**To:** Robot arm design
**From:** Engineering manager
**Subject:** Kick-off, 10 kg six-axis arm

System integrators and small machine shops buying from our catalogue want a six-axis industrial robot arm for packing, palletising and tending machine tools. It must work from a floor pedestal or a ceiling frame, beside coolant and wash water. We plan 400 a year. Factory cost should stay below €7,000, without the control cabinet, which exists.

**Work**
- Payload 10 kg, with its centre of gravity up to 100 mm ahead of the tool face and 50 mm off its axis.
- Reach 1,602 mm from the base axis to the wrist centre.
- At least 220°/s on the first three axes, 390°/s on the fourth and fifth, and 600°/s on the sixth. The base axis reaches 220°/s within 0.5 s at full reach.
- Travel of at least ±150° at the base, ±240° in forearm roll and ±120° in wrist bend.
- Repeatability 0.05 mm.

**Surroundings**
- Sealing to IP67, in rooms from 0 to 40 °C.
- Mass 117 kg, the figure for which our ceiling frames are designed.
- With the forearm unrolled, the wrist and the first 100 mm behind its centre pass a 160 mm square machine opening.

**Interfaces**
- Four M16 bolts on a 200 mm square, as on our pedestals and frames.
- Tool face to ISO 9409-1-40-4-M6.
- The cabinet supplies 200 V servo power, 24 V for brakes, and encoder lines.
- Customers need ten signal lines of 30 V and 1 A, a network line and three 6 bar air lines at the forearm. Nothing may snag on cartons or fixtures.

**Safety and service**
- The arm holds its position when power fails. Someone at the base can free its brakes to release a trapped person.
- Motors and wearing drive parts can be replaced without taking the arm off its mounting.

# The design

## What full reach asks of each axis

The payload weighs 98.1 N. At full stretch it hangs 690 + 812 + 200 = 1,702 mm from the shoulder, which takes 167 Nm. With the arm's own weight I estimate 494 Nm at the shoulder and 190 Nm at the elbow. At the wrist the load's lever is √(200² + 50²) = 206 mm, so axes 4 and 5 hold about 21 Nm including the wrist's weight.

The base axis lifts nothing but must accelerate an estimated 80 kg m², its own rotor included. Reaching 220°/s in 0.5 s takes 80 × 7.7 = 616 Nm.

| Axis | Motor and total ratio | Needed | Rated / peak | Speed |
|---|---|---|---|---|
| 1 | 1.5 kW, 3.2 × 32.54 = 104 | 616 Nm, briefly | 390 / 1,190 Nm | 245°/s |
| 2 | 2 kW, 120 | 494 Nm | 600 / 1,500 Nm | 245°/s |
| 3 | 1 kW, 1.25 × 80 = 100 | 190 Nm | 245 / 612 Nm | 290°/s |
| 4 | 200 W, 1.6 × 50 = 80 | 21 Nm | 35 / 98 Nm | 435°/s |
| 5 | 200 W, 81 | 21 Nm | 24 / 51 Nm | 450°/s |
| 6 | 200 W, 50 | 5 Nm | 11 / 23 Nm | 705°/s |

Axis 2 has the least speed in hand: 245°/s needs 4,900 rpm from a 5,000 rpm motor. The reducers of axes 2, 3 and 5 are listed as 121, 81 and 80; because each motor rides on the link that holds its reducer's output, the joints turn at 120, 80 and 81.

A tool error of 0.05 mm at 1,602 mm is only 6 arc seconds at the base. I therefore take cycloidal reducers for axes 1 to 3 and strain wave reducers for the wrist. The wrist's three equal motors, with common plates and motor pulleys, also serve the cost.

## Where the drives and cables go

Nothing may snag, so cables and hoses run inside. That decides most of the layout.

| Question | Chosen | Alternative, and why it loses |
|---|---|---|
| Base drive | Hollow reducer, motor 84 mm to one side | A motor on the axis closes the way for the cables |
| Elbow drive | Motor 230 mm below the elbow, with a belt | In line, motor and reducer take 140 + 62 = 202 mm in a 150 mm fork |
| Wrist bend | Motor in the forearm, 150 mm back, with a belt | In line, they take 92 + 24 = 116 mm in a 78 mm fork |
| Forearm roll bearing | Reducer's own bearing plus a 6817 ahead of it | Alone, the reducer's bearing would see an estimated 490 Nm; 258 Nm is allowed |
| Housings | Sand castings | Die casting needs dies for ten aluminium shapes, repaid by only 400 arms a year |

Axis 6 is driven from 230 mm behind the wrist centre, by a belt, a cross shaft on axis 5 and a pair of mitre gears. Motor 6 must therefore make up for every movement of axis 5.

## Two supports at each fork

A reducer carries one side of the shoulder and of the elbow. Opposite it, a hollow journal runs in a 6818 bearing and passes the harness through a 64 mm bore. The bearing's inner ring slides on the journal, with 0.5 mm of end float, so the two supports don't strain each other.

Its outer ring sits in aluminium with 0.07 mm of interference. If a housing warms by 40 K to 60 °C, the seat loosens by 115 × 40 × 11.5×10⁻⁶ = 0.053 mm. Of the 0.017 mm left, the ring's own tolerance can take 0.015 mm, so the bore must be toleranced to keep 0.07 mm at least.

At peak torque the elbow's belt pulls 7.6 Nm / 31.8 mm = 240 N, on a width of 14 mm. All four belts are tensioned by shifting a slotted motor plate under three screws.

Four tie rods inside the forearm clamp it to the spacer, so that no flange stands outside.

## Stops that give way

Buffers meet axes 1 to 3 about 0.3 to 0.6° beyond their ranges. At the base, a lug on the turret meets a rubber-capped steel pin 147 mm from the axis. Peak motor torque pushes it with 1,190 / 0.147 = 8.1 kN. The pin bends at about 20 kN, before it shears, and is then renewed. At 245°/s, though, the arm brings ½ × 80 × 4.28² = 730 J. To absorb that at 20 kN takes 37 mm, and the pin stands out only 32 mm, so it needs to be thicker or have a longer buffer before release. Two 16 mm dowels lead the elbow stop's blow into a rib of the lower arm.

## Pieces and processes

| Pieces | Material | Process |
|---|---|---|
| Base with connector box | ductile iron | sand cast, milled |
| Turret, lower arm, elbow, spacer, forearm, wrist body and cast covers | aluminium A356-T6 | sand cast, milled |
| Journals, cross cartridge, roll bearing housing | stainless steel 420 | turned; seal lands hardened and ground |
| Pulleys, motor adapter, roll hub, nose cartridge | aluminium 7075-T6 | turned, then milled or drilled |
| Pinion, shafts, tool flange | 42CrMo4 | turned; pinion hobbed |
| Tie rods | 42CrMo4 | cut from bar and threaded |
| Motor plates | steel S235 | laser cut |
| Flat lids, connector plate | aluminium 5052 | laser cut |
| Cable liners | acetal | turned |

Sand casting asks for 1.2° of draft, about 3 mm of stock on machined faces, and openings through which cores are held and cleaned. The walls of the arm castings are mostly 5 to 8 mm. The base is iron because it is stiffer than aluminium at equal thickness, and its weight loads no axis, though it counts toward the 117 kg.

Motors, reducers, bearings, belts, seals, mitre gears and connectors are bought. Motors and reducers keep catalogue ratings, but have shafts and bolt circles made to our order.

## A harness that twists

The harness rises through a 38 mm liner in the base, crosses shoulder and elbow through the journals, and enters the forearm through a 28.5 mm tube. At each of axes 1 to 4 a free length takes the rotation by twisting: 560, 362, 445 and 795 mm. The last makes one greased coil in a round chamber in the spacer.

Twelve signal lines, a network cable and three air lines end on top of the forearm. The 8 mm air line runs as two 6 mm hoses, which bear more twist.

## Order of building and service

1. Fit reducer 1 and its motor to the base, then the turret.
2. Lower the arm into the turret's fork. Fit the left bearing and journal, then motor and reducer 2 from the right.
3. Slide in the elbow with its reducer; add its journal, input shaft and belt drive.
4. Fit axis 4, the spacer and the tie rods; slide the forearm over the rods and tighten their nuts.
5. Build the wrist aside and slide it into its fork.
6. Pull in the harness, then fit motors 5 and 6, their belts and all covers.

The belts lie under bolted covers. Motor 1 comes out through the base's underside, so replacing it means unbolting the arm. Motor 2 comes out after its reducer, with the arm propped. Belt 4 runs round the harness, which must first be drawn back through axis 4.

## Check against the brief

The model that follows doesn't yet have the changes asked for in this text. It can't be released until they are all in and the question on service is answered.

| Target | Verdict |
|---|---|
| Payload with its offset | Met by estimate; axis 5 is closest, at 21 of 24 Nm |
| Reach | Met: 100 + 690 + 812 = 1,602 mm |
| Speeds | Met: 245, 245 and 290°/s for 220, 435 and 450°/s for 390, 705°/s for 600 |
| Base acceleration | Met by estimate: 616 of 1,190 Nm |
| Travel | Met: ±170°, ±270° and ±135° for ±150°, ±240° and ±120° |
| Repeatability, IP67 | To be tested |
| 0 to 40 °C | Bearing seats hold to 60 °C only once their tolerances are set as above; the rest to be tested |
| 117 kg | Missed: about 127 kg, so ceiling frames need a new check. To get down to 117 kg, with the battery asked for below, the base must be cast in A356 too; its walls, the seats of the M16 bolts and the stop pin's socket have to be worked out anew for stiffness and strength, within that mass |
| 160 mm opening | Met: 142 × 112 mm |
| Floor and tool interfaces | Met: four 18 mm holes on a 200 mm square; four M6 on a 40 mm circle, with a 25 mm pilot |
| Cabinet supplies | Met, through one connector: at most 25 A on 40 A contacts, and 2.55 A at 24 V on 4 A ones |
| Customer lines | Met: twelve signals of 30 V and 1 A for the ten asked, network, three 6 bar air lines |
| Nothing to snag | Met for the arm's own cables, which run inside; missed at the forearm's sockets, which stand 15 mm above their pad, and for the customer's lines from there on. A smooth hood must cover the sockets, as high as the customer's plugs and the bends of the air lines ask, and a close sleeve the lines; their slack at the wrist has to be tried out, in the 160 mm opening too |
| Holding when power fails | To be tested: every motor has a brake, whose torque the maker must still state (axis 2 needs 494 / 120 = 4.1 Nm), but a broken belt would free its axis. The manual has belts 3 to 6 checked every 1,000 hours and renewed every 6,000, until an endurance test shows what they bear, and has the arm propped before anyone works beneath it |
| Brake release at the base | Missed in a full power cut: the buttons need the cabinet's 24 V. With it they work, from under a screwed cover, and a key for its screws may not be at hand when someone is trapped. The base needs a rechargeable 24 V battery for the buttons, a way to charge it, and a cover that opens without tools. The battery's place in the connector box, its life beside the warm motor and the cover's seal are still to be proved |
| Service on the mounting | Missed for motor 1 with its pinion, and for reducer 1, which carries the whole arm; the other motors, reducers 2 to 6 and all belts can be changed in place. I see no cheap way round this, so a question to the engineering manager: may the arm be unbolted for these two? |
| Cost | Not costed; sand castings and three equal wrist motors serve it, but offers must be added up against the €7,000 |

Other weak spots, still open:

- The harness in axis 4 wears first. At the end of travel it bends to an estimated 24 mm radius, where 33 mm is usual. The coil's length and chamber must be changed to give that.
- Axes 4 to 6 have no hard stops. Axes 4 and 5 need them: an overrun can tear the harness or drive the tool into the forearm.
- The folded forearm clears the lower arm by only 2 to 3 mm at the elbow's forward stop. The hollow in the lower arm must be deepened if casting tolerance and the buffer's give add up to more.
- Some castings may keep small shrink voids away from their machined faces. Their permitted size, and X-ray checks where loads are high, must go on the drawings.

design.py (build123d, millimetres) builds the pieces and their assembly, and ends with product, the parts list, where each made piece names the folder of its shop programs. Part 1 of 4:

FILE: design.py
"""Six-axis industrial arm, 10 kg payload, 1602 mm reach, with drives and harness inside its castings."""
import math
from collections import defaultdict, namedtuple
from contextlib import contextmanager
from functools import cache
from itertools import groupby

from build123d import *


# ---------------------------------------------------------------- Axes
# The arm faces -x; its left side is -y.
SHOULDER_X, SHOULDER_Z = -100, 479
ARM_LENGTH = 690
ELBOW_OFFSET = 55
FOREARM_LENGTH = 810
FLANGE_OUT = 100
LEAN, RISE, ROLL, DROP = 16.5, 12.7, 7, 22  # lower arm from upright, forearm from level, axes 4 and 5
RANGE_1, RANGE_3, OVERRUN = (-170, 170), (-210, 70), 0.3  # axes 1 and 3 meet their buffers this far beyond their ranges

BASE = Location()
ARM = Pos(SHOULDER_X, 0, SHOULDER_Z) * Rot(0, LEAN, 0)
ELBOW = ARM * Pos(0, 0, ARM_LENGTH) * Rot(0, RISE - LEAN, 0)
FORE = ELBOW * Pos(-FOREARM_LENGTH, 0, ELBOW_OFFSET) * Rot(ROLL, 0, 0)
WRIST = FORE * Rot(0, -DROP, 0)

# ---------------------------------------------------------------- Outer sizes
STOCK = 3  # on cast faces that are machined
DRAFT = 1.2
LEAD = 0.5  # lead-in chamfers
PLAY = 0.04  # off the diameter of a spigot
SIDE_TIGHT, FORK_TIGHT = 0.07, 0.04  # interference of the seats in aluminium, which still grip at 60 C
SLIDE = 0.02  # play of a bearing ring that slides, or is set in retaining compound
END_FLOAT = 0.5  # of the bearing opposite a reducer
RELIEF = 0.2  # at a face that must not bear
GAP = 2  # between links that turn on each other
FLANK_STOCK = 2.5  # on the inner faces of a fork
ZERO_KEY = 5  # width of the gauge that lines up the two zero slots of a joint

FOOT, FOOT_HEIGHT, FOOT_RELIEF = 240, 24, 4
FOOT_PITCH, FOOT_HOLE = 200, 18  # M16 floor bolts
BASE_TOP, BASE_LOW_R, BASE_R = 268, 116, 126
BOX_HALF, BOX_BOTTOM, BOX_EAVE, BOX_TOP, BOX_REAR = 82, 12, 204, 234, 212
LUG_X, LUG_Y, LUG_Z = 37, 130, 224
STOP_X, STOP_Z, STOP_D, STOP_HEIGHT = 147, 250, 28, 35
STOP_PIN_D, STOP_SOCKET = 22, 40  # in a crash the pin bends, and is renewed

TURRET_BOTTOM, TURRET_TOP, TURRET_LEAN = BASE_TOP + GAP, 342, 29
TURRET_FORK, TURRET_LEFT, TURRET_RIGHT = 82, 182, 128
CHEEK_R, DRUM_R, ROUND_COVER_R = 96, 112, 70
PAD_X, PAD_Y, PAD_Z, PAD_PITCH = -40, 166, 364, 50

BARREL_R, BARREL_HALF = 97, TURRET_FORK - GAP
ARM_FORK, ARM_SEAT, ARM_COVER_HEIGHT, CROTCH = 75, 103, 20, 512
COVER_TOP_R, COVER_LOW_R, COVER_LOW_Z = 77, 59, 460

KNUCKLE_R, KNUCKLE_HALF = 77, ARM_FORK - GAP
ELBOW_FRONT = -167
BLOCK_AT, BLOCK_SIZE, BLOCK_TURN = (-103, 41), (18, 40), 21  # stop blocks on the elbow's sides
HOOD_SLOPE, HOOD_Z = 17, 94  # joint of the elbow cover: its slope, and its height over axis 3

SPACER_LENGTH = 160
SPACER_REAR = FOREARM_LENGTH + ELBOW_FRONT - 1
FORE_REAR = SPACER_REAR - SPACER_LENGTH
FORE_FORK, FORE_DECK, FORE_HALF, FORE_CROTCH, FORE_COVER_END = 39, 50, 71, 104, 285
WRIST_R, WRIST_HALF, NOSE_R, NOSE_END = 47, FORE_FORK - GAP, 36, 70

# Rows along a link: place, half width, low, high, half height of the side's flat, depth of its bevel, corner radius.
ARM_ROWS = [(40, 75, -88, 88, 38, 2, 22), (72, 69, -79, 79, 36, 2, 22), (120, 66, -73, 73, 34, 2, 22), (215, 62, -68, 68, 32, 2, 22),
            (310, 62, -66, 66, 30, 2, 22), (355, 66, -67, 67, 26, 5, 22), (395, 83, -68, 68, 18, 14, 22),
            (440, 98, -70, 70, 26, 11, 19), (500, 101, -72, 72, 42, 3, 14), (600, 101, -76, 76, 52, 2, 11),
            (ARM_LENGTH, 101, -82, 82, 56, 2, 10)]
SCOOP_ROWS = [(335, 9, 69, 7), (365, 22, 65, 19), (430, 52, 59, 27), (480, 66, 48, 17), (520, 73, 33, 10)]  # place, half width, floor, radius
ELBOW_ROWS = [(ELBOW_FRONT - STOCK, 66, -11, 121, 14, 4, 34), (-135, 65, -11, 132, 18, 5, 32), (-95, 64, -13, 145, 26, 5, 22),
              (-55, 64, -38, 148, 36, 5, 28), (-10, 64, -50, 147, 42, 5, 30), (30, 63, -44, 140, 34, 6, 31),
              (56, 60, -28, 125, 24, 7, 31), (70, 52, -10, 104, 15, 7, 28), (76, 40, 8, 80, 6, 5, 22)]
FORE_ROWS = [(0, FORE_HALF, -50, 50, 30, 13, 9), (100, FORE_HALF, -56, 56, 32, 13, 9), (200, FORE_HALF, -62, 62, 35, 12, 10),
             (290, 70, -65, 65, 34, 9, 14), (380, 67, -65, 65, 27, 5, 20), (FORE_REAR + 7, 65, -65, 65, 24, 4, 22)]
NOSE_ROWS = [(14, 36.6, 44.5), (35, 36.4, 40), (55, 36.2, 36.8), (NOSE_END + STOCK, NOSE_R, NOSE_R)]  # place, half width, half height
SPACER_ROWS = [(FORE_REAR - STOCK, 65, -65, 65, 24, 4, 22), (SPACER_REAR + STOCK, 66, -66, 66, 14, 4, 34)]
# Turret sections: front point and rear point (x, z), reach to the left, and how far the section is a circle.
TURRET_ROWS = [(-126, TURRET_BOTTOM - STOCK, 126, TURRET_BOTTOM - STOCK, 126, 1), (-126, 290, 126, 300, 128, 1),
               (-126, 312, 123, 334, 136, 0.85), (-132, 336, 90, 364, 149, 0.52), (-145, 361, 56, 403, 165, 0.24),
               (-161, 389, 24, 448, TURRET_LEFT, 0.05)]

# ---------------------------------------------------------------- Drive sizes, all of them
Motor = namedtuple("Motor", "side corner pcd screw pilot shaft shaft_length stator brake encoder cap")
BIG = Motor(100, 12, 115, 8, 95, 19, 32, 85, 38, 22, 50)  # 1.5 kW, axis 1
LONG = BIG._replace(stator=101)  # 2 kW, axis 2
MID = Motor(80, 14, 90, 5, 70, 19, 27, 87, 33, 20, 44)  # 1 kW, axis 3
SMALL = Motor(60, 7, 70, 4, 50, 11, 16, 48, 26, 18, 34)  # 200 W, axes 4 to 6

# Diameters of output, case and flange; length; depth of the flange's two faces under the output; bolts (circle, count, size).
Reducer = namedtuple("Reducer", "output case flange length upper lower case_bolts output_bolts bore")
REDUCER_1 = Reducer(150, 182, 222, 68, 24, 46, (204, 8, 10), (92, 8, 10), 66)
REDUCER_2 = Reducer(138, 153, 183, 69.5, 12, 30, (168, 16, 8), (122, 12, 8), 30)
REDUCER_3 = Reducer(88, 113, 133, 62, 14, 32, (123, 12, 5), (72, 8, 8), 24)
REDUCER_4 = Reducer(84, 94, 112, 52, 10, 22, (102, 16, 4), (68, 12, 5), 38)
REDUCER_5 = Reducer(48, 54, 70, 24, 6.5, 24, (62, 6, 3), (39, 6, 4), 24)
REDUCER_6 = Reducer(45, 48, 62, 29, 11, 29, (55, 6, 3), (36, 8, 3), 22)

TABLE_Z, DECK_Z, TURRET_FLOOR, LID_Z = 276, 174, 288, TURRET_TOP + 2  # output face and motor face of axis 1
MODULE, PINION_TEETH, WHEEL_TEETH = 2, 20, 64
SEAT_2 = TURRET_RIGHT + 10
ADAPTER_D, MOTOR_2_Y, REDUCER_2_Y = 146, 114, SEAT_2 - REDUCER_2.upper
JOURNAL_D, JOURNAL_PILOT, JOURNAL_BORE, JOURNAL_PCD, JOURNAL_WALL = 90, 84.5, 64, 77, 10
SIDE_BEARING, SIDE_SEAL = (JOURNAL_D, 115, 13), (JOURNAL_D, 105, 5)  # 6818, with C4 play for its tight seat, and its lip seal: bore, outside, width
GEAR_BEARING, TUBE_SEAL = (55, 72, 9), (48, 62, 6)  # 6811
FORK_BEARING, FORK_SEAL = (45, 55, 6), (45, 52, 4)  # 6709, also C4
INPUT_BEARING, WRIST_BEARING, SMALL_BEARING, NOSE_SEAL = (15, 35, 11), (8, 22, 7), (8, 19, 6), (45, 65, 4)  # 6202, 608, 698
INPUT_SPREAD, WRIST_SPREAD = 7.5, 3  # between the two bearings of a belt-driven shaft
INPUT_SEAL, CROSS_SEAL = (20, 35, 7), (10, 19, 7)  # between those bearings, they keep the grease from belts 3 and 6
ROLL_BEARING, ROLL_SEAL = (85, 110, 13), (115, 125, 5)  # 6817, which shares the forearm's moment with the bearing in reducer 4
ROLL_REACH, ROLL_FLOOR = 70, 5  # from that reducer's output to the spacer's wall; floor of the 6817's housing
RIM_SEAL, RIM_SEAT = (226, 238, 8), 6  # axial lip seal between base and turret, and the depth of its seat
SEAL_SHOULDER = 1.5  # behind a side seal
TUBE_SEAT = TUBE_SEAL[2] + 0.5  # depth; the seal stands back from the gear bearing's turning ring
CHEEK_BEARING = SIDE_BEARING[2] + SIDE_SEAL[2] + SEAL_SHOULDER
O_RING, SQUEEZE = (69, 1.5), 0.2  # bore and cord; the share by which it and the gaskets are squeezed
MOTOR_RING, NOSE_O_RING, CASE_RING, FLANGE_RING = (54, 3), (63, 1.5), (51, 1.5), (25, 1.5)  # on motors 1 and 2, under the nose ring, reducer 5 and the tool flange
BELT_PITCH, BELT_FLOOR, CABLE_FLOOR = 5, 86, 83  # HTD 5M; floors of the lower arm's two pockets
GROOVE_DEPTH, GROOVE_R, GROOVE_TIP_R = 2.16, 1.65, 0.5  # HTD 5M pulley groove
BELT_3_Y, BELT_3_WIDTH = 105.5, 14  # 240 N at the peak torque
ARM_PLATE, SMALL_PLATE = 6, 4  # motor plates
HUB_3, HUB_5, HUB_6 = 52, 30, 28  # spigots of the bearing housings
REDUCER_4_X, MOTOR_4_X, BELT_4_SPAN = ELBOW_FRONT - 3, -94, 51.6
MOTOR_5_X, MOTOR_6_X = 150, 230
REDUCER_6_X, MITRE_MOUNT = -85, 23

# ---------------------------------------------------------------- Planes, outlines and lofts


def facing(normal, x_dir):
    return lambda x=0, y=0, z=0: Plane((x, y, z), x_dir, normal)


top, under = facing((0, 0, 1), (1, 0, 0)), facing((0, 0, -1), (1, 0, 0))
left, right = facing((0, -1, 0), (1, 0, 0)), facing((0, 1, 0), (-1, 0, 0))
front, rear = facing((-1, 0, 0), (0, -1, 0)), facing((1, 0, 0), (0, 1, 0))


def flanks(x, y, z):
    return left(x, -y, z), right(x, y, z)


def flipped(plane):
    return Plane(plane.origin, -plane.x_dir, -plane.z_dir)


def polar(r, angle, x=0, y=0):
    return x + r * math.cos(math.radians(angle)), y + r * math.sin(math.radians(angle))


def bolt_circle(d, count, first=0):
    return [polar(d / 2, first + 360 * k / count) for k in range(count)]


def corners(w, h, x=0, y=0):
    return [(x + w / 2, y - h / 2), (x + w / 2, y + h / 2), (x - w / 2, y + h / 2), (x - w / 2, y - h / 2)]


def oblong(w, h, r, x=0, y=0):
    """The corner circles of a rounded rectangle."""
    return [(*p, r) for p in corners(w - 2 * r, h - 2 * r, x, y)]


def rounded(points):
    """The corner circles of a convex polygon, given anticlockwise as (x, y, radius)."""
    circles = []
    for k, (x, y, r) in enumerate(points):
        a, b = (Vector(p[0] - x, p[1] - y).normalized() for p in (points[k - 1], points[(k + 1) % len(points)]))
        centre = Vector(x, y) + (a + b) * (r / a.cross(b).length)
        circles.append((centre.X, centre.Y, r))
    return circles


def grown(circles, by):
    return [(x, y, r + by) for x, y, r in circles]


def arcs(circles):
    """The arcs (x, y, radius, from, to) of a band drawn taut anticlockwise round circles."""
    leave = [math.degrees(math.atan2(v - y, u - x) - math.acos((r - s) / math.hypot(u - x, v - y)))
             for (x, y, r), (u, v, s) in zip(circles, circles[1:] + circles[:1])]
    return [(*c, leave[k - 1], leave[k - 1] + (leave[k] - leave[k - 1]) % 360) for k, c in enumerate(circles)]


def band(circles, cubic=False):
    """That band as a wire; with cubic corners for a smooth loft."""
    if len(circles) == 1:
        return Wire.make_circle(circles[0][2], top(*circles[0][:2]))
    bends = []
    for x, y, r, a, b in arcs(circles):
        start, end, arm = polar(r, a, x, y), polar(r, b, x, y), 4 / 3 * r * math.tan(math.radians(b - a) / 4)
        bends.append(Edge.make_bezier(start, polar(arm, a + 90, *start), polar(arm, b - 90, *end), end) if cubic
                     else Edge.make_three_point_arc(start, polar(r, (a + b) / 2, x, y), end))
    return Wire([e for p, q in zip(bends, bends[1:] + bends[:1]) for e in (p, Edge.make_line(p @ 1, q @ 0))])


def prism(plane, circles, height):
    return Solid.extrude(plane * Face(band(circles)), plane.z_dir * height)


def stepped(plane, circles, levels):
    """A solid of one outline, set in by a different amount at each level: (height, inset)."""
    if len(circles) == 1:
        x, y, r = circles[0]
        profile = [(0, 0, levels[0][0]), *((r - inset, 0, z) for z, inset in levels), (0, 0, levels[-1][0])]
        return plane * Pos(x, y) * Solid.revolve(Face(Wire.make_polygon(profile)), 360, Axis.Z)
    return Solid.make_loft([plane.offset(z) * band(grown(circles, -inset)) for z, inset in levels], ruled=True)


def boss(plane, circles, depth, draft=DRAFT):
    """A drafted pad whose face lies on the plane; it widens toward its root."""
    return stepped(plane, circles, [(-depth, -depth * math.tan(math.radians(draft))), (0, 0)])


def astride(circles, to_left, to_right):
    """An outline (x, z) drawn to both sides of the parting plane y = 0, with draft."""
    slope = math.tan(math.radians(DRAFT))
    return stepped(left(), circles, [(-to_right, slope * to_right), (0, 0), (to_left, slope * to_left)])


def blended(body, pad, radius):
    """Both in one, with a fillet where they meet."""
    both = body.fuse(pad)
    return both.fillet(radius, new_edges(body, pad, combined=both))


def disc(d, x=0, y=0):
    return [(x, y, d / 2)]


def even(rows, count):
    """Rows at even steps, on curves that pass through the given ones without overshoot."""
    steps = [math.dist(a[:5], b[:5]) for a, b in zip(rows, rows[1:])]
    rates = [[(v - u) / h for u, v in zip(a, b)] for a, b, h in zip(rows, rows[1:], steps)]
    slopes = [rates[0], *([2 * p * q / (p + q) if p * q > 0 else 0 for p, q in zip(a, b)] for a, b in zip(rates, rates[1:])), rates[-1]]
    out = []
    for i in range(count):
        s, k = i * sum(steps) / (count - 1), 0
        while k < len(steps) - 1 and s > steps[k]:
            s, k = s - steps[k], k + 1
        t, h = s / steps[k], steps[k]
        out.append([(1 + 2 * t) * (1 - t) ** 2 * a + t * (1 - t) ** 2 * h * p + t * t * (3 - 2 * t) * b + t * t * (t - 1) * h * q
                    for a, b, p, q in zip(rows[k], rows[k + 1], slopes[k], slopes[k + 1])])
    return out


def link_section(half, low, high, flat, bevel, radius):
    """Flat sides between bevels, and a crowned top and bottom, which give the draft."""
    mid, crown = (low + high) / 2, 2.5
    side = [(half - bevel, low + crown, radius), (half, mid - flat, 20), (half, mid + flat, 20), (half - bevel, high - crown, radius)]
    return rounded([*side, (0, high, 120), *((-y, z, r) for y, z, r in side[::-1]), (0, low, 120)])


def smooth(sections, wall=0, barrel=False):
    """A loft through (plane, circles), less a wall; barrel closes the last section with a half turn about its x."""
    wires = [plane * band(grown(circles, -wall), cubic=True) for plane, circles in sections]
    solid = Solid.make_loft(wires)
    if not barrel:
        return solid
    last = sections[-1][0]
    way = 1 if (last.origin - sections[0][0].origin).dot(last.z_dir) > 0 else -1
    half = Face(wires[-1]).split(Plane(last.origin, z_dir=last.y_dir))
    return solid.fuse(Solid.revolve(half, 180, Axis(last.origin, last.x_dir * way)))


def link(rows, plane, count, wall=0, barrel=False):
    return smooth([(plane.offset(at), link_section(*row)) for at, *row in even(rows, count)], wall, barrel)


# ---------------------------------------------------------------- Machined features
# Each lies on a plane that faces the tool. over: how high the metal stands above that plane before the cut.
POINT, HSS_POINT = 0.182, 0.3  # heights of 140 and 118 degree drill points, in diameters
Flat = namedtuple("Flat", "name at width height over", defaults=[STOCK + 1])
Pocket = namedtuple("Pocket", "name at circles depth over cored", defaults=[0, False])
Bore = namedtuple("Bore", "name at d depth cored fit", defaults=[0, True])
Spigot = namedtuple("Spigot", "name at d outside over")
BackFace = namedtuple("BackFace", "name at d hole wall")  # the far side of a wall, reached through its hole
Tapped = namedtuple("Tapped", "name at points d depth through pitch", defaults=[False, None])
Drilled = namedtuple("Drilled", "name at points d depth seat over sink ream point", defaults=[0, 0, 0, False, POINT])  # seat: counterbore down to the plane
Teeth = namedtuple("Teeth", "name at count tip depth")  # grooves of a timing pulley, the first on x
Flanks = namedtuple("Flanks", "name at length gap depth")  # both inner faces of a fork, which run along x

PITCH = {3: 0.5, 4: 0.7, 5: 0.8, 6: 1, 8: 1.25, 10: 1.5, 12: 1.75}
CLEAR = {3: 3.4, 4: 4.5, 5: 5.5, 6: 6.6, 8: 9, 10: 11}
M3_COUNTERBORE = 6.5  # DIN 974-1
BACK_STOCK, COVER_SCREW_SEAT = 5, 4


def spun(plane, profile):
    """A solid of revolution about the plane's normal, from (radius, height) corners."""
    return plane * Solid.revolve(Face(Wire.make_polygon([(r, 0, z) for r, z in profile])), 360, Axis.Z)


def tap_sizes(f):
    """Pitch, tap drill, depth of the tap and depth of the drill's full diameter."""
    pitch = f.pitch or PITCH[f.d]
    return pitch, f.d - pitch, f.depth + 2.2 * pitch * f.through, f.depth + (3.9 if f.through else 2) * pitch


def groove_centres(tip):
    """The centres of a pulley groove's floor, and of the round that leads from it into the tooth tip on +y."""
    floor, corner = tip - GROOVE_DEPTH + GROOVE_R, tip - 0.95 * GROOVE_TIP_R
    x = (corner ** 2 + floor ** 2 - (GROOVE_R + GROOVE_TIP_R) ** 2) / (2 * floor)
    return Vector(floor, 0), Vector(x, math.sqrt(corner ** 2 - x ** 2))


def groove(tip):
    floor, corner = groove_centres(tip)
    inward, outward = (floor - corner).normalized(), corner.normalized()
    upper = [corner + v.normalized() * GROOVE_TIP_R for v in (outward, outward + inward, inward)]
    lower = [Vector(p.X, -p.Y) for p in upper[::-1]]
    bends = [Edge.make_three_point_arc(*points) for points in (upper, (upper[-1], (tip - GROOVE_DEPTH, 0), lower[0]), lower)]
    return Face(Wire([*bends, Edge.make_three_point_arc(lower[-1], (tip + 1, 0), upper[0])]))


def removed(f):
    """The solids that a feature takes away."""
    if isinstance(f, Flat):
        return [prism(f.at, oblong(f.width, f.height, 1), f.over)]
    if isinstance(f, Pocket):
        return [prism(f.at.offset(-f.depth), f.circles, f.depth + f.over)]
    if isinstance(f, Spigot):
        return [spun(f.at, [(f.d / 2, 0), (f.outside / 2, 0), (f.outside / 2, f.over), (f.d / 2 - LEAD, f.over), (f.d / 2, f.over - LEAD)])]
    if isinstance(f, BackFace):
        return [prism(f.at, disc(f.d), -BACK_STOCK)]
    if isinstance(f, Teeth):
        first = Solid.extrude(groove(f.tip), (0, 0, -f.depth))
        return [f.at * Rot(0, 0, 360 * k / f.count) * first for k in range(f.count)]
    if isinstance(f, Flanks):
        return [prism(f.at, oblong(f.length, f.gap, 10), -f.depth)]
    r = f.d / 2
    if isinstance(f, Bore):
        return [spun(f.at, [(0, 0), *([(r + LEAD, 0), (r, -LEAD)] if f.fit else [(r, 0)]), (r, -f.depth), (0, -f.depth)])]
    if isinstance(f, Tapped):
        _, drill, tapped, drilled = tap_sizes(f)
        profile = [(0, 0), (r, 0), (r, -tapped), (drill / 2, -tapped), (drill / 2, -drilled), (0, -drilled - POINT * drill)]
    elif not f.depth:
        profile = [(0, f.over), (f.seat / 2, f.over), (f.seat / 2, 0), (0, 0)]
    else:
        mouth = [(0, f.over), (f.seat / 2, f.over), (f.seat / 2, 0), (r, 0)] if f.seat else [(0, 0), (f.sink / 2, 0), (r, r - f.sink / 2)] if f.sink else [(0, 0), (r, 0)]
        tip = [(r - 0.1, -f.depth), (r - 0.1, -f.depth - 0.6), (0, -f.depth - 0.6 - POINT * (f.d - 0.2))] if f.ream else [(0, -f.depth - f.point * f.d)]
        profile = [*mouth, (r, -f.depth), *tip]
    return [spun(f.at.shift_origin(f.at.from_local_coords(p)), profile) for p in f.points]


def machine(features):
    """Takes the features away, one set-up at a time."""
    for _, side in groupby(features, lambda feature: feature.at.z_dir):
        add([solid for feature in side for solid in removed(feature)], mode=Mode.SUBTRACT, clean=False)


def casting(skin, cores, features):
    with BuildPart() as part:
        add(skin, clean=False)
        for core in cores:
            add(core, mode=Mode.SUBTRACT, clean=False)
        machine(features)
    return part.part


def cover_screws(points, seat, over):
    """M4 holes from a cover's joint face, and their seats from outside."""
    return [Drilled("screws", under(), mirrored(points), CLEAR[4], COVER_SCREW_SEAT + 0.5), Drilled("screw heads", top(z=COVER_SCREW_SEAT), points, 0, 0, seat, over)]


def cover_notches(points, outward, widths, over):
    """The same holes, with seats that are open to the cover's edge; outward: the angle of each."""
    return [cover_screws(points, 0, 0)[0], *(Pocket("screw notch", top(z=COVER_SCREW_SEAT), [(*p, width / 2), (*polar(7, angle, *p), width / 2)], 0, over, True)
                                             for p, angle, width in zip(points, outward, widths))]


def gland(ring):
    """Outer diameter and height of the room for an O-ring between two faces."""
    bore, cord = ring
    return bore + 2 * cord, cord * (1 - SQUEEZE)


def grease_port(face, seat, over, depth):
    """A spot face, a way into the gear room, and the thread of an M10 plug."""
    return [Pocket("grease plug seat", face, disc(seat), 0, over), Drilled("grease way", face, [(0, 0)], 8.5, depth), Tapped("grease plug", face, [(0, 0)], 10, 13)]


def zero_slot(axis, face, r, angle, depth, length=6):
    """A slot for the zeroing gauge, from the radius r outward; its partner lies across the joint at the axis's zero."""
    return Pocket(f"zero slot of axis {axis}", face, [(*polar(r + ZERO_KEY / 2 + run, angle), ZERO_KEY / 2) for run in (0, length)], depth, 0, True)


def mirrored(points):
    """The same points, as a plane that faces down has them."""
    return [(x, -y) for x, y in points]


def case_holes(reducer):
    d, count, _ = reducer.case_bolts
    return bolt_circle(d, count, 180 / count)


def output_holes(reducer):
    d, count, _ = reducer.output_bolts
    if reducer is REDUCER_2:  # in threes, beside the motor's flats
        return [p for turn in (-15, 0, 15) for p in bolt_circle(d, 4, turn)]
    return bolt_circle(d, count, 180 / count)


def motor_holes(motor):
    return bolt_circle(motor.pcd, 4, 45)


def motor_window(motor, slide=0):
    return oblong(motor.side + 3, motor.side + 3 + slide, motor.corner + 1)


JOURNAL_HOLES = bolt_circle(JOURNAL_PCD, 6)


def side_bearing_seat(outer):
    """Bearing and lip seal in a cheek, seen from outside."""
    return [Bore("bearing seat", outer, SIDE_BEARING[1] - SIDE_TIGHT, SIDE_BEARING[2], 98), Bore("seal seat", outer.offset(-SIDE_BEARING[2]), *SIDE_SEAL[1:], 98)]


# ---------------------------------------------------------------- Base
MOTOR_1_AT = MODULE * (PINION_TEETH + WHEEL_TEETH) / 2, 0
BOTTOM_OPENING = [(0, 0, 82), (142, -60, 12), (142, 60, 12)]
BOTTOM_PLATE = [(0, 0, 96), (164, -70, 10), (164, 70, 10)]
BOTTOM_HOLES = [*(polar(89.5, a) for a in (95, 137, 180, 223, 265)), (165, 0), *((x, way * y) for x, y in ((55, 85), (112, 79), (165, 60)) for way in (-1, 1))]
BOX_HOLES = [(y, z) for z, half in ((22, 73), (112, 74), (200, 73)) for y in (-half, half)] + [(0, 19), (0, 225)]
GREASE_INLET = left(0, -122.5, 204)
DRAIN, RELIEF_PORT, CLIP_1 = right(0, 123.5, 234.5), right(168, BOX_HALF - 1, 150), (30, -44)
EARTH_PAD, EARTH_BAR, EARTH_PITCH, EARTH_WAYS = rear(170, 59, 85), (8, 84, 12), 7, 9  # on a bare face in the box
EARTH_BAR_HOLES = [(0, -37), (0, 37)]
PILOT_DEPTH, PILOT_GAP = 3.5, 0.5  # seat of a motor's pilot, and the room over it


def box_section(wall=0):
    side = [(BOX_HALF, BOX_BOTTOM, 10), (BOX_HALF, BOX_EAVE, 10), (BOX_HALF - 26, BOX_TOP - 1.5, 10)]
    return grown(rounded([*side, (0, BOX_TOP, 20), *((-y, z, r) for y, z, r in side[::-1]), (0, BOX_BOTTOM - 2, 20)]), -wall)


BOX_OPENING = rounded([(67, 27, 8), (67, 197, 8), (49, 218, 8), (-49, 218, 8), (-67, 197, 8), (-67, 27, 8)])


def foot_blend():
    foot, wall = (BASE_LOW_R + 3.6, 0, FOOT_HEIGHT + 0.5), (BASE_LOW_R + 0.3, 0, FOOT_HEIGHT + 8)
    back = Wire.make_polygon([wall, (BASE_LOW_R - 4, 0, wall[2]), (BASE_LOW_R - 4, 0, FOOT_HEIGHT - 4), (foot[0], 0, FOOT_HEIGHT - 4), foot], close=False)
    return Solid.revolve(Face(Wire([Edge.make_tangent_arc(wall, (0, 0, -1), foot), *back.edges()])), 360, Axis.Z)


@cache
def base_skin():
    with BuildPart() as skin:
        add(astride(oblong(FOOT + 4, FOOT_HEIGHT + 8, 4, 0, FOOT_HEIGHT / 2 - 1.5), FOOT / 2 + 2, FOOT / 2 + 2))
        add(prism(top(z=-STOCK), oblong(FOOT + 6, FOOT, 14), 40), mode=Mode.INTERSECT)
        taper = (BASE_R - BASE_LOW_R) * (BASE_TOP + STOCK) / (BASE_TOP + STOCK - FOOT_HEIGHT + 2)
        drum, box = stepped(top().rotated((0, 0, 180)), disc(2 * BASE_R), [(0, taper), (BASE_TOP + STOCK, 0)]), prism(rear(60), box_section(), BOX_REAR + STOCK - 60)
        add(blended(drum, box, 8).split(top(z=FOOT_HEIGHT - 2)))
        add(box.split(under(z=FOOT_HEIGHT - 2)))
        add(foot_blend())
        add(prism(top(), disc(240), 130) & astride(oblong(30, 100, 4, -115, 91), 50, 50))  # pad under the type plate
        add(astride(oblong(76, 25, 4, 138, 8.5), BOX_HALF - 1, BOX_HALF - 1))  # seat of the bottom plate
        for side in flanks(0, LUG_Y + STOCK, LUG_Z):
            add([boss(side, oblong(29, 30, 5, x), 24, 3) for x in (-LUG_X, LUG_X)])
        add(astride(oblong(54, 26, 3, STOP_X - 4, STOP_Z - 13), 22, 22))
    return skin.part


@cache
def base_cores():
    """The motor room with the box, and the gear room above the deck"""
    with BuildPart() as room:
        add(stepped(top(), disc(2 * BASE_R - 18), [(FOOT_HEIGHT - 4, BASE_R - BASE_LOW_R), (BASE_TOP, 0)]))
        add(prism(rear(50), box_section(7), BOX_REAR - 64))
        add([prism(top(z=DECK_Z - STOCK), disc(2 * BASE_R - 6), 120), prism(top(z=DECK_Z - STOCK), oblong(160, 200, 5, 60), 24)], mode=Mode.SUBTRACT)
        add(prism(top(z=STOP_Z - STOP_SOCKET - 16), oblong(54, 42, 8, STOP_X - 6), 40), mode=Mode.SUBTRACT)
        add(prism(EARTH_PAD.offset(STOCK), oblong(28, EARTH_BAR[1] + 4, 4, 8), -STOCK - 18), mode=Mode.SUBTRACT)
        add(prism(rear(BOX_REAR - 20), BOX_OPENING, 30))
        add(prism(top(z=-10), BOTTOM_OPENING, 40))
        add(spun(top(), [(0, 160), (27, 160), (27, 193), (86, 193), (87, 233), (110, 233), (110, 280), (0, 280)]))
    return [room.part]


SEAT_1 = TABLE_Z - REDUCER_1.lower
GEAR_SEAT_Z = DECK_Z + 16
ZERO_1 = -79
BASE_CUTS = [
    Flat("foot", under(), FOOT + 10, FOOT + 6),
    Pocket("relief across", under(), oblong(156, FOOT + 70, 33), FOOT_RELIEF, 1),
    Pocket("relief along", under(), oblong(FOOT + 140, 168, 33, 30), FOOT_RELIEF, STOCK + 2),
    Pocket("seat of the bottom plate", under(), [(0, 0, 98), (150, -48, 33), (150, 48, 33)], FOOT_RELIEF, 1, True),
    Drilled("floor bolts", under(), corners(FOOT_PITCH, FOOT_PITCH), FOOT_HOLE, FOOT_HEIGHT + 3),
    Drilled("dowels", under(z=FOOT_RELIEF), [(-60, 109), (60, 109)], 8, 12, ream=True),
    Tapped("bottom plate", under(z=FOOT_RELIEF), BOTTOM_HOLES, 4, 10),
    Pocket("motor seat", under(*MOTOR_1_AT, DECK_Z), motor_window(BIG), 0, STOCK + 1),
    Bore("motor pilot", under(*MOTOR_1_AT, DECK_Z), BIG.pilot, PILOT_DEPTH),
    Bore("pinion room", under(*MOTOR_1_AT, DECK_Z + PILOT_DEPTH), 50, 30, fit=False),
    Bore("O-ring seat", under(*MOTOR_1_AT, DECK_Z + PILOT_DEPTH), gland(MOTOR_RING)[0], gland(MOTOR_RING)[1] - PILOT_GAP, 50, False),
    Tapped("motor", under(*MOTOR_1_AT, DECK_Z), motor_holes(BIG), 8, 14),
    Flat("rim", top(z=BASE_TOP), 2 * BASE_R + 4, 2 * BASE_R + 4),
    Bore("flange room", top(z=BASE_TOP), REDUCER_1.flange + 4, BASE_TOP - SEAT_1, 170, False),
    Bore("rim seal seat", top(z=BASE_TOP), RIM_SEAL[1], RIM_SEAT, REDUCER_1.flange + 4),
    Bore("reducer seat", top(z=SEAT_1), REDUCER_1.case, 24, 170),
    Tapped("reducer", top(z=SEAT_1), case_holes(REDUCER_1), 10, 21),
    Bore("gear room floor", top(z=GEAR_SEAT_Z + 4), 100, 4, 50, False),
    Bore("bearing seat", top(z=GEAR_SEAT_Z), GEAR_BEARING[1] + SLIDE, GEAR_BEARING[2], 52),
    Bore("seal seat", top(z=GEAR_SEAT_Z - GEAR_BEARING[2]), TUBE_SEAL[1], TUBE_SEAT, 52),
    zero_slot(1, top(z=BASE_TOP), BASE_R - 3, ZERO_1, 12),
    Drilled("stop pin", top(STOP_X, 0, STOP_Z), [(0, 0)], STOP_PIN_D, STOP_SOCKET, ream=True),
    Drilled("floor bolt seats", top(z=FOOT_HEIGHT - 1), corners(FOOT_PITCH, FOOT_PITCH), 0, 0, 30.5, STOCK),  # as wide as the tool that passes the rim
    Flat("box face", rear(BOX_REAR, 0, 122), 170, 230),
    Tapped("connector plate", rear(BOX_REAR), BOX_HOLES, 4, 10),
    Pocket("earth bar seat", EARTH_PAD, oblong(18, EARTH_BAR[1] + 18, 6.5, -3), 0, STOCK + 1),
    Tapped("earth bar", EARTH_PAD, EARTH_BAR_HOLES, 5, 10),
    *(cut for side in flanks(0, LUG_Y, LUG_Z) for cut in (Flat("lugs", side, 110, 36), Tapped("transport brackets", side, [(-LUG_X, 0), (LUG_X, 0)], 12, 14))),
    *grease_port(GREASE_INLET, 15, STOCK, 40),
    Drilled("gauge hole", left(0, -BASE_R, 246), [(0, 0)], 4, 5),
    Drilled("drain plug seat", DRAIN, [(0, 0)], 0, 0, 15, STOCK),
    Tapped("drain plug", DRAIN, [(0, 0)], 10, 11, True),
    Pocket("relief valve seat", RELIEF_PORT, disc(30), 0, 2),
    Tapped("relief valve", RELIEF_PORT, [(0, 0)], 20, 7, True, 1.5),
    Drilled("rivet holes of the type plate", front(-110, 0, 150), corners(88, 64), 3, 3, 6, 8),
]


def make_base():
    return casting(base_skin(), base_cores(), BASE_CUTS)


# ---------------------------------------------------------------- Turret
SHOULDER = left(SHOULDER_X, 0, SHOULDER_Z)
ROUND_COVER_SEAT, ROUND_COVER_HOLES = TURRET_LEFT - 5, bolt_circle(2 * ROUND_COVER_R - 11, 4)
DRUM_HOLES = bolt_circle(209, 6)
LID_D, LID_BORE, LID_CORD, LID_GLAND = 138, 114, 2, 2.5  # the lid is a plug with an O-ring round it
LID_HOLES = [polar(64, angle) for angle in (-80, 0, 80)]  # behind the barrel, where a driver reaches them
# The reducer's pilot centres the turret. The first dowel sets its angle in a radial slot; the second has play, and bears in a crash.
TABLE_DOWEL, DOWEL_R, DOWEL_ANGLE, DOWEL_SLIP, DOWEL_PLAY = 10, 46, 112.5, 0.5, 0.3
TABLE_DOWELS, GREASE_OUTLET = [polar(DOWEL_R, way * DOWEL_ANGLE) for way in (1, -1)], polar(47, 22.5)
# Seats of the two buffers on which the lower arm lands just beyond its range
RAMP_SLOPE, BUFFER_D, BUFFER_HEIGHT = 55, 36, 15
BUFFER_SEATS = [top(-96, -30, 331.5).rotated((0, -RAMP_SLOPE, 0)), top(92, 0, TURRET_TOP - 3)]
POST_1, EARTH_POST = polar(47, -67.5), polar(47, -22.5)  # on the floor, each between two bolts
TABLE_HOLES = bolt_circle(*REDUCER_1.output_bolts[:2])


def turret_body(wall=0):
    head = [*polar(-CHEEK_R, TURRET_LEAN, SHOULDER_X, SHOULDER_Z), *polar(CHEEK_R, TURRET_LEAN, SHOULDER_X, SHOULDER_Z), TURRET_LEFT, 0]
    far, sections = TURRET_RIGHT - 3, []
    for x0, z0, x1, z1, reach, circular in even([*TURRET_ROWS, head], 11):
        half, across = math.hypot(x1 - x0, z1 - z0) / 2, Vector(x1 - x0, 0, z1 - z0).normalized()
        drum = half + (DRUM_R - CHEEK_R - 3) * (1 - circular)
        cheeks = rounded([(reach, 20 - half, 10), (reach, half - 20, 10), (reach - 40, half, 24), (-70, drum + 1, 100),
                          (-far, drum - 1, 10), (-far, 1 - drum, 10), (-70, -drum - 1, 100), (reach - 40, -half, 24)])
        ring = [(*polar(1, a, max(reach - half, 0) * (abs(a) < 90) - max(far - half, 0) * (abs(a) > 120)), half - 1) for a in (-40, 40, 76, 96, 140, -140, -96, -76)]
        blend = [tuple(p + (q - p) * min(circular, 0.99) for p, q in zip(a, b)) for a, b in zip(cheeks, ring)]
        sections.append((Plane(((x0 + x1) / 2, 0, (z0 + z1) / 2), (0, -1, 0), Vector(0, -1, 0).cross(across)), blend))
    return smooth(sections, wall, barrel=True)


def turret_gap(wall=0):
    """The room between the cheeks, above a ramp and a level top."""
    floor = [(-230, 298 - wall), (-112 + wall, 298 - wall), (-76 + wall, TURRET_TOP - wall), (150, TURRET_TOP - wall)]
    sections = [rear(x) * Face(band(oblong(2 * (TURRET_FORK + wall), 330, 11 + wall, 0, z + 165))) for x, z in floor]
    with BuildPart() as gap:
        for section, following in zip(sections, sections[1:]):
            add(Solid.extrude(section, following.center() - section.center()))
    return gap.part


def drum_relief():
    return boss(flipped(SHOULDER).offset(SEAT_2 - 30), disc(188), 29)


def stop_lug():
    rows = [(-152, 19, 4), (-113, 46, 39), (-96, 46, 39)]  # place, width, height
    return Solid.make_loft([rear(x) * band(oblong(width, high, 1.5, 0, TURRET_BOTTOM + 1 + high / 2)) for x, width, high in rows], ruled=True)


@cache
def turret_skin():
    with BuildPart() as skin:
        add(blended(turret_body(), boss(left(PAD_X, -PAD_Y - STOCK, PAD_Z), [(-PAD_PITCH / 2, 0, 10), (PAD_PITCH / 2, 0, 10)], 26, 8), 3))
        add(boss(flipped(SHOULDER).offset(TURRET_RIGHT + STOCK), disc(2 * DRUM_R - 1), TURRET_RIGHT + STOCK - TURRET_FORK + 2))
        add(boss(flipped(SHOULDER).offset(SEAT_2 + STOCK), disc(REDUCER_2.flange + 2 * STOCK), SEAT_2 - TURRET_RIGHT + 1))
        add(stop_lug())
    return skin.part


@cache
def turret_cores():
    with BuildPart() as gap:
        add(turret_gap())
        add(drum_relief())
        add([stop_lug(), prism(top(z=320), disc(LID_D), LID_Z + STOCK - 320), boss(BUFFER_SEATS[0].offset(2), disc(BUFFER_D), 14, 5)], mode=Mode.SUBTRACT)
    with BuildPart() as room:
        add(turret_body(8))
        for metal in (turret_gap(8), spun(top(), [(0, 250), (140, 250), (140, 280), (90, 280), (80, TURRET_FLOOR + STOCK), (0, TURRET_FLOOR + STOCK)]),
                      prism(SHOULDER.offset(-70), disc(2 * DRUM_R + 4), -70), prism(SHOULDER.offset(70), disc(132), TURRET_FORK + CHEEK_BEARING + STOCK - 70),
                      prism(SHOULDER.offset(171), disc(144), 30), boss(flipped(BUFFER_SEATS[1]).offset(11), disc(BUFFER_D + 6), 10, 20)):
            add(metal, mode=Mode.SUBTRACT)
        add(spun(top(), [(0, 255), (21, 255), (21, 300), (LID_BORE / 2 - 2.5, 300), (LID_BORE / 2 - 2.5, 355), (0, 355)]))
        add(spun(SHOULDER, [(0, -100), (74, -100), (74, -70), (49, -70), (49, 125), (53, 125), (53, 179.5), (68, 179.5), (68, 190), (0, 190)]))
    return [gap.part, room.part]


TURRET_CUTS = [
    Flat("underside", under(z=TURRET_BOTTOM), 2 * BASE_R + 6, 2 * BASE_R + 6),
    Bore("reducer pilot", under(z=TURRET_BOTTOM), REDUCER_1.output, TABLE_Z - TURRET_BOTTOM, 40),
    Bore("tube flange", under(z=TABLE_Z), 76, 3, 40),
    Bore("liner flange", under(z=TABLE_Z + 3), 56, 3, 40),
    Bore("cable way", under(z=TABLE_Z + 6), 48, 10, 40, False),
    Drilled("reducer bolts", under(z=TABLE_Z), TABLE_HOLES, CLEAR[10], 16),
    Pocket("dowel slot", under(z=TABLE_Z), [(*p, TABLE_DOWEL / 2) for p in mirrored([polar(DOWEL_R + way * DOWEL_SLIP, DOWEL_ANGLE) for way in (-1, 1)])], 16),
    Drilled("second dowel", under(z=TABLE_Z), mirrored(TABLE_DOWELS[1:]), TABLE_DOWEL + DOWEL_PLAY, 16, ream=True),
    Tapped("harness and earth posts", under(z=TABLE_Z), mirrored([POST_1, EARTH_POST]), 5, 15, True),
    Tapped("grease outlet", under(z=TABLE_Z), mirrored([GREASE_OUTLET]), 10, 15, True),
    zero_slot(1, under(z=TURRET_BOTTOM), BASE_R - 3, -ZERO_1, 8),
    *(Pocket("stop face of the lug", under(z=TURRET_BOTTOM), disc(STOP_D, *polar(STOP_X, way * (RANGE_1[1] + OVERRUN))), 26, 0, True) for way in (-1, 1)),
    Bore("lid seat", top(z=LID_Z + STOCK + 1), LID_D + 1, STOCK + 1, 110, False),
    Bore("O-ring seat", top(z=LID_Z), LID_BORE + 2 * LID_CORD * (1 - SQUEEZE), LID_GLAND, 106),
    Bore("lid bore", top(z=LID_Z - LID_GLAND), LID_BORE + 0.2, 8.5, 106, False),
    Bore("bolt seats", top(z=TURRET_FLOOR + STOCK + 1), LID_BORE - 1, STOCK + 1, 46, False),
    *(cut for seat in BUFFER_SEATS for cut in (Drilled("buffer seat", seat, [(0, 0)], 0, 0, BUFFER_D + 2, STOCK + 0.5), Tapped("buffer", seat, [(0, 0)], 8, 11, True))),
    Tapped("lid", top(z=LID_Z), LID_HOLES, 4, 10, True),
    Pocket("cover recess", SHOULDER.offset(ROUND_COVER_SEAT), disc(2 * ROUND_COVER_R + 1), 0, 8, True),
    Bore("cover opening", SHOULDER.offset(ROUND_COVER_SEAT), 118, 8, 104, False),
    Tapped("round cover", SHOULDER.offset(ROUND_COVER_SEAT), ROUND_COVER_HOLES, 4, 6, True),
    Bore("bearing boss", SHOULDER.offset(TURRET_FORK + CHEEK_BEARING + 4), 117, 4, 96, False),
    *side_bearing_seat(SHOULDER.offset(TURRET_FORK + CHEEK_BEARING)),
    Pocket("equipment pad", left(PAD_X, -PAD_Y, PAD_Z), [(-PAD_PITCH / 2, 0, 11), (PAD_PITCH / 2, 0, 11)], 0, 8),
    Tapped("equipment", left(PAD_X, -PAD_Y, PAD_Z), [(-PAD_PITCH / 2, 0), (PAD_PITCH / 2, 0)], 6, 8),
    *(Drilled("dress holes", left(x, -y, z), [(0, 0)], 3, 1, 5, 20) for x, y, z in ((-139, 170, 387), (-37, 169, 400), (-6, 179, 456))),
    zero_slot(2, top(SHOULDER_X, 0, SHOULDER_Z + DRUM_R + 1), TURRET_FORK - 4, 90, 4, 12),
    Flat("reducer face", flipped(SHOULDER).offset(SEAT_2), 2 * DRUM_R - 24, 2 * DRUM_R - 24),
    Spigot("cover joint", flipped(SHOULDER).offset(TURRET_RIGHT), REDUCER_2.flange, 2 * DRUM_R + 8, SEAT_2 - TURRET_RIGHT),
    Bore("reducer seat", flipped(SHOULDER).offset(SEAT_2), REDUCER_2.case, 31),
    Tapped("reducer", flipped(SHOULDER).offset(SEAT_2), case_holes(REDUCER_2), 8, 20),
    Tapped("reducer cover", flipped(SHOULDER).offset(TURRET_RIGHT), DRUM_HOLES, 4, 10),
]
CHEEK_HOLES = [Drilled("dress holes", front(SHOULDER_X - CHEEK_R - 6, -TURRET_FORK - 14, SHOULDER_Z), [(0, z)], 4, depth, point=HSS_POINT) for z, depth in ((30, 11), (18, 8), (6, 6.5))]


def make_turret():
    return casting(turret_skin(), turret_cores(), TURRET_CUTS + CHEEK_HOLES)


def dished(circles, height, bevel, wall=0):
    """A cover's outside or, with a wall, its room: a drafted rim, a rounded bevel and a flat."""
    run, rise = bevel
    knee = height - rise - 0.55 * wall
    solid = stepped(top(), circles, [(-STOCK - bool(wall), wall - 0.1), (knee, wall + 0.04 * knee), (height - wall, run + 0.3 * wall)])
    return solid.fillet(6 - wall, [e for e in solid.edges() if e.bounding_box().min.Z > 0 and e.bounding_box().size.Z < 0.01])


DRUM_DISH, DRUM_PLUGS = (disc(199), 80, (18, 40)), [(0, 62), (0, -62)]  # with grease inlet and outlet


def reducer_cover_skin():
    return stepped(top(), disc(2 * DRUM_R - 2), [(-STOCK, 0), (6, 0.3)]) + dished(*DRUM_DISH)


def reducer_cover_cores():
    return [dished(*DRUM_DISH, 4) - [boss(under(z=DRUM_DISH[1] - 10), disc(20, *p), 8, 5) for p in DRUM_PLUGS]]


REDUCER_COVER_CUTS = [Flat("joint face", under(), 2 * DRUM_R + 4, 2 * DRUM_R + 4), *cover_screws(DRUM_HOLES, 7.6, 30),
                      Tapped("grease plugs", top(z=DRUM_DISH[1]), DRUM_PLUGS, 10, 10, True)]


def make_reducer_cover():
    return casting(reducer_cover_skin(), reducer_cover_cores(), REDUCER_COVER_CUTS)


# ---------------------------------------------------------------- Lower arm
ALONG_ARM = Plane((0, 0, 0), (0, -1, 0), (0, 0, 1))
BELT_3_SPAN = ARM_LENGTH - COVER_LOW_Z
ARM_COVER = [(0, -BELT_3_SPAN, COVER_LOW_R), (0, 0, COVER_TOP_R)]
ARM_COVER_HOLES = [(0, 71), (0, -283), *((way * x, z) for x, z in ((61, 36), (67, -53), (60, -144), (53, -235)) for way in (-1, 1))]
ARM_COVER_NOTCHES = [90, -90, 150, 30, *(185, -5) * 3]
ARM_COVER_PLUGS, PLUG_SEAT = [(-20, -256), (20, -256)], ARM_COVER_HEIGHT - 3
PLUG_THREAD = 6
ARM_PLATE_HOLES = [(-24, 57), (24, 57), (0, 63)]  # from the motor's axis
HAND_HOLE, HAND_OPENING = rear(BARREL_R + 5, -22), oblong(84, 76, 16)  # in the barrel's back, for the plugs of motor 2
HAND_HOLES = [(-48, 0), (48, 0), (0, -44), (0, 44), *corners(83, 75)]
# A steel bar inside the left cheek stops the elbow's block; two dowels lead the blow into a rib across the cheek
STOP_RIB_Z, STOP_SEAT, STOP_BAR, STOP_DOWEL = -107, 91, 9, (16, 24)
STOP_PLAY = 0.1  # the bar slips over both dowels, and can be renewed after a crash

STOP_DOWELS, STOP_SCREWS = [(-34, STOP_RIB_Z), (34, STOP_RIB_Z)], [(-13, STOP_RIB_Z), (13, STOP_RIB_Z)]
GREASE_INLET_3, GREASE_WAY_3 = rear(78.5, -ARM_FORK - 6, ARM_LENGTH), (36, 0)  # through the left cheek into the reducer
MOUNT_2, CLIP_3 = (17, 44.5), (17, 530)  # harness holders in the barrel and in the right cheek


def arm_gap(wall=0):
    """The room in the fork, and the scoops that let the forearm fold."""
    crotch = rounded([(-62, 300, 10), (62, 300, 10), (56, CROTCH - 12, 22), (0, CROTCH + 1, 100), (-56, CROTCH - 12, 22)])
    fork = prism(left(y=ARM_FORK + wall), oblong(210, 300, 10, 0, CROTCH + 138 - wall), 2 * (ARM_FORK + wall))
    scoops = [smooth([(ALONG_ARM.offset(z), oblong(2 * half, 60, r, 0, way * (floor + 30))) for z, half, floor, r in even(SCOOP_ROWS, 8)], -wall) for way in (-1, 1)]
    stock = [prism(side, oblong(220, 240, 5), 10) for side in flanks(0, ARM_FORK + wall - FLANK_STOCK, ARM_LENGTH - 4)]
    return [fork - prism(left(y=100), grown(crotch, -wall), 200) - stock, *scoops]


@cache
def arm_skin():
    with BuildPart() as skin:
        body = link(ARM_ROWS, ALONG_ARM, 28, barrel=True)
        for side in flanks(0, BARREL_HALF - 2, 113):
            body = blended(body, boss(side, rounded([(27, -12, 4), (27, 11, 4), (0, 13, 20), (-27, 11, 4), (-27, -12, 4)]), 16, 10), 7)
        add(body)
        add(astride(disc(2 * BARREL_R + 2), BARREL_HALF + STOCK, BARREL_HALF + STOCK))
        add([boss(side, ARM_COVER, 36) for side in flanks(0, ARM_SEAT + STOCK, ARM_LENGTH)])
        add(astride(oblong(32, 104, 4, HAND_HOLE.origin.X + STOCK - 15), 78, 34))
    return skin.part


def cheek_pocket(side, floor, hub=0):
    with BuildPart() as pocket:
        add(prism(side.offset(floor), grown(ARM_COVER, -6), 30))
        add([prism(side.offset(70), disc(14, *p), 60) for p in ARM_COVER_HOLES], mode=Mode.SUBTRACT)
        if hub:
            add(prism(side.offset(70), [(0, 0, 63), (0, 40, 85)], hub - 70), mode=Mode.SUBTRACT)
        else:
            add(prism(side.offset(CABLE_FLOOR), oblong(104, 96, 24, 0, -102), 30))
            add(prism(side.offset(70), oblong(114, 36, 4, 0, STOP_RIB_Z), STOP_SEAT + 1 - 70), mode=Mode.SUBTRACT)
    return pocket.part


@cache
def arm_cores():
    near, far = flanks(0, 0, ARM_LENGTH)
    with BuildPart() as room:
        add(link(ARM_ROWS, ALONG_ARM, 28, 7))
        add(prism(left(y=ARM_FORK - 1), oblong(200, 470, 5, 0, 293), 2 * ARM_FORK - 2), mode=Mode.INTERSECT)
        for metal in arm_gap(5):
            add(metal, mode=Mode.SUBTRACT)
        add(prism(left(y=BARREL_HALF - 22), disc(2 * BARREL_R - 16), 2 * BARREL_HALF - 22 - JOURNAL_WALL - STOCK))
        add([prism(left(), disc(JOURNAL_BORE - 6), 95), prism(right(), grown(motor_window(BIG), -STOCK), 95)])
        add([prism(left(0, 0, COVER_LOW_Z), grown(motor_window(MID), -STOCK), 95), prism(right(0, 0, COVER_LOW_Z - 2), oblong(64, 80, 24), 95)])
        add([cheek_pocket(near, BELT_FLOOR + STOCK), cheek_pocket(far, CABLE_FLOOR + 2, ARM_FORK + CHEEK_BEARING + STOCK)])
        add([prism(near.offset(60), disc(HUB_3 - 6), 50), prism(HAND_HOLE.offset(-30), grown(HAND_OPENING, -STOCK), 40)])
    return [*arm_gap(), room.part]


ARM_CUTS = [
    Flat("right cover face", right(0, ARM_SEAT, 584), 166, 380),
    Tapped("right cover", right(0, ARM_SEAT, ARM_LENGTH), ARM_COVER_HOLES, 4, 10),
    Bore("bearing boss", right(0, ARM_FORK + CHEEK_BEARING + 4, ARM_LENGTH), 128, 4, fit=False),
    Bore("journal way", right(0, ARM_FORK + CHEEK_BEARING, ARM_LENGTH), 98, CHEEK_BEARING + STOCK, fit=False),
    *side_bearing_seat(right(0, ARM_FORK + CHEEK_BEARING, ARM_LENGTH)),
    Pocket("clip seat", right(0, CABLE_FLOOR, CLIP_3[1]), oblong(56, 24, 11), 0, 3),
    Tapped("clip", right(0, CABLE_FLOOR), [(-CLIP_3[0], CLIP_3[1])], 5, 8, True),
    Flat("right barrel face", right(0, BARREL_HALF), 2 * BARREL_R + 4, 2 * BARREL_R + 4),
    Bore("adapter pilot", right(0, BARREL_HALF), ADAPTER_D + 0.1, 3, 90),
    Pocket("motor window", right(0, BARREL_HALF - 3), motor_window(BIG), 20, 0, True),
    Tapped("reducer bolts", right(0, BARREL_HALF - 3), output_holes(REDUCER_2), 8, 19, True),
    zero_slot(2, right(0, BARREL_HALF - 1), DRUM_R - 7, 90, 4, 20),
    Flat("left cover face", left(0, -ARM_SEAT, 584), 166, 380),
    Tapped("left cover", left(0, -ARM_SEAT, ARM_LENGTH), ARM_COVER_HOLES, 4, 10),
    Pocket("motor plate seat", left(0, -BELT_FLOOR, COVER_LOW_Z), oblong(86, 120, 15, 0, 16.5), 0, ARM_SEAT - BELT_FLOOR),
    Pocket("motor window", left(0, -BELT_FLOOR, COVER_LOW_Z), motor_window(MID, 2), 14, 0, True),
    Tapped("motor plate", left(0, -BELT_FLOOR, COVER_LOW_Z), ARM_PLATE_HOLES, 5, 11, True),
    Bore("housing seat", left(0, -BELT_FLOOR - 4, ARM_LENGTH), 94, 4, 44, False),
    Bore("housing pilot", left(0, -BELT_FLOOR, ARM_LENGTH), HUB_3, 15, 44),
    Drilled("reducer bolts", left(0, -BELT_FLOOR, ARM_LENGTH), output_holes(REDUCER_3), CLEAR[8], 15),
    Drilled("grease way", left(0, -BELT_FLOOR, ARM_LENGTH), [GREASE_WAY_3], 4, 15),
    Drilled("stop screws", left(0, -STOP_SEAT, ARM_LENGTH), STOP_SCREWS, CLEAR[8], 19, 18, STOCK),
    Drilled("stop dowel seats", left(0, -STOP_SEAT, ARM_LENGTH), STOP_DOWELS, 0, 0, 18, STOCK),
    *(Bore("stop dowel", left(x, -STOP_SEAT, ARM_LENGTH + z), STOP_DOWEL[0] - FORK_TIGHT, 19) for x, z in STOP_DOWELS),
    BackFace("reducer face", left(0, -ARM_FORK - 1, ARM_LENGTH), 89, HUB_3, BELT_FLOOR - ARM_FORK - 1),
    Flat("left barrel face", left(0, -BARREL_HALF), 2 * BARREL_R + 4, 2 * BARREL_R + 4),
    Bore("journal pilot", left(0, -BARREL_HALF), JOURNAL_PILOT, 2, 56),
    Bore("cable way", left(0, 2 - BARREL_HALF), JOURNAL_BORE, 12, 56, False),
    BackFace("tie mount seat", left(0, JOURNAL_WALL - BARREL_HALF), 111, JOURNAL_BORE, JOURNAL_WALL),
    Tapped("journal", left(0, 2 - BARREL_HALF), JOURNAL_HOLES, 5, 8, True),
    Tapped("tie mount", left(0, -BARREL_HALF), [MOUNT_2], 5, JOURNAL_WALL, True),
    Flat("hand hole joint", HAND_HOLE, 116, 108),
    Pocket("hand hole", HAND_HOLE, HAND_OPENING, 24, 0, True),
    Tapped("hand hole lid", HAND_HOLE, HAND_HOLES, 4, 9),
    Drilled("grease inlet", GREASE_INLET_3, [(0, 0)], 4, GREASE_INLET_3.origin.X - GREASE_WAY_3[0], 9, STOCK),
    Tapped("grease plug", GREASE_INLET_3, [(0, 0)], 6, 8),
    zero_slot(3, rear(81, 0, ARM_LENGTH), ARM_FORK - 6, 0, 4, 12),
    *(Flanks("inner faces of the fork", Plane((way * 83, 0, ARM_LENGTH - 20), (0, 0, 1), (way, 0, 0)), 240, 2 * ARM_FORK, 84) for way in (1, -1)),
]


def make_lower_arm():
    return casting(arm_skin(), arm_cores(), ARM_CUTS)


def arm_cover_skin(wall=0):
    return dished(ARM_COVER, ARM_COVER_HEIGHT, (20, 11), wall)


def arm_cover_cores():
    with BuildPart() as room:
        add(arm_cover_skin(3.6))
        add([boss(under(z=-5), disc(13, x, -y), 30, 2) for x, y in ARM_COVER_HOLES], mode=Mode.SUBTRACT)
        add([boss(under(z=PLUG_SEAT - PLUG_THREAD - 2), disc(19, x, -y), 15, 3) for x, y in ARM_COVER_PLUGS], mode=Mode.SUBTRACT)
    return [room.part]


ARM_COVER_CUTS = [
    Flat("joint face", under(0, -106), 160, 374),
    Drilled("plug bosses", under(z=PLUG_SEAT - PLUG_THREAD), mirrored(ARM_COVER_PLUGS), 0, 0, 20, STOCK),
    *cover_notches(ARM_COVER_HOLES, ARM_COVER_NOTCHES, [9] * len(ARM_COVER_HOLES), 14),
    *(Pocket("plug seat", top(*p, PLUG_SEAT), disc(19), 0, 4) for p in ARM_COVER_PLUGS),
    Tapped("plugs", top(z=PLUG_SEAT), ARM_COVER_PLUGS, 12, PLUG_THREAD, True, 1.5),
]


def make_arm_cover():
    return casting(arm_cover_skin(), arm_cover_cores(), ARM_COVER_CUTS)


# ---------------------------------------------------------------- Elbow
HOOD = Plane((0, 0, HOOD_Z), Vector(1, 0, 0).rotate(Axis.Y, HOOD_SLOPE), Vector(0, 0, 1).rotate(Axis.Y, HOOD_SLOPE))
HOOD_HOLES = [(-123, 0), (-14, -57), (-14, 57), (70.5, 0)]
HOOD_SEATS, HOOD_SEAT_WALL = [13, 13, 13, 8], 3  # counterbores of the cover's screws
AXIS_4 = front(0, 0, ELBOW_OFFSET)
MOTOR_4_Z = ELBOW_OFFSET + BELT_4_SPAN
ZERO_4 = 68
SMALL_PLATE_HOLES = [(-40, 0), (40, -9), (40, 9)]  # from the motor's axis; the belt pulls along y
BELLY, BELLY_HOLES = under(-112, 0, -9), bolt_circle(39, 4, 45)  # lid under the axis 4 pulley
POST_3 = (-30, 38)
GEAR_ROOM_3, GREASE_OUTLET_3 = 11, under(0, -14, -KNUCKLE_R)  # floor of the reducer's grease room, and its outlet


def elbow_body(wall=0):
    rows = [(at - wall * (at > 0) * at / ELBOW_ROWS[-1][0], *row) for at, *row in ELBOW_ROWS]
    body = link(rows, rear(), 22, wall)
    return body if wall else body & astride(oblong(300, 300, 5, ELBOW_ROWS[-1][0] - 150.1, ELBOW_OFFSET), 80, 80)  # draft on the back


def above_hood(height):
    return prism(HOOD.offset(height), oblong(260, 200, 5, -16), 100)


@cache
def elbow_skin():
    with BuildPart() as skin:
        add(elbow_body())
        add(above_hood(STOCK), mode=Mode.SUBTRACT)
        add(astride(disc(2 * KNUCKLE_R + 3), KNUCKLE_HALF + STOCK, KNUCKLE_HALF + STOCK))
        add([boss(side.rotated((0, BLOCK_TURN, 0)), oblong(*BLOCK_SIZE, 2), 14) for side in flanks(BLOCK_AT[0], KNUCKLE_HALF - RELIEF, BLOCK_AT[1])])
        add(astride(oblong(22, 20, 3, ELBOW_FRONT + 9, 123), 12, 12))  # zero block of axis 4
    return skin.part
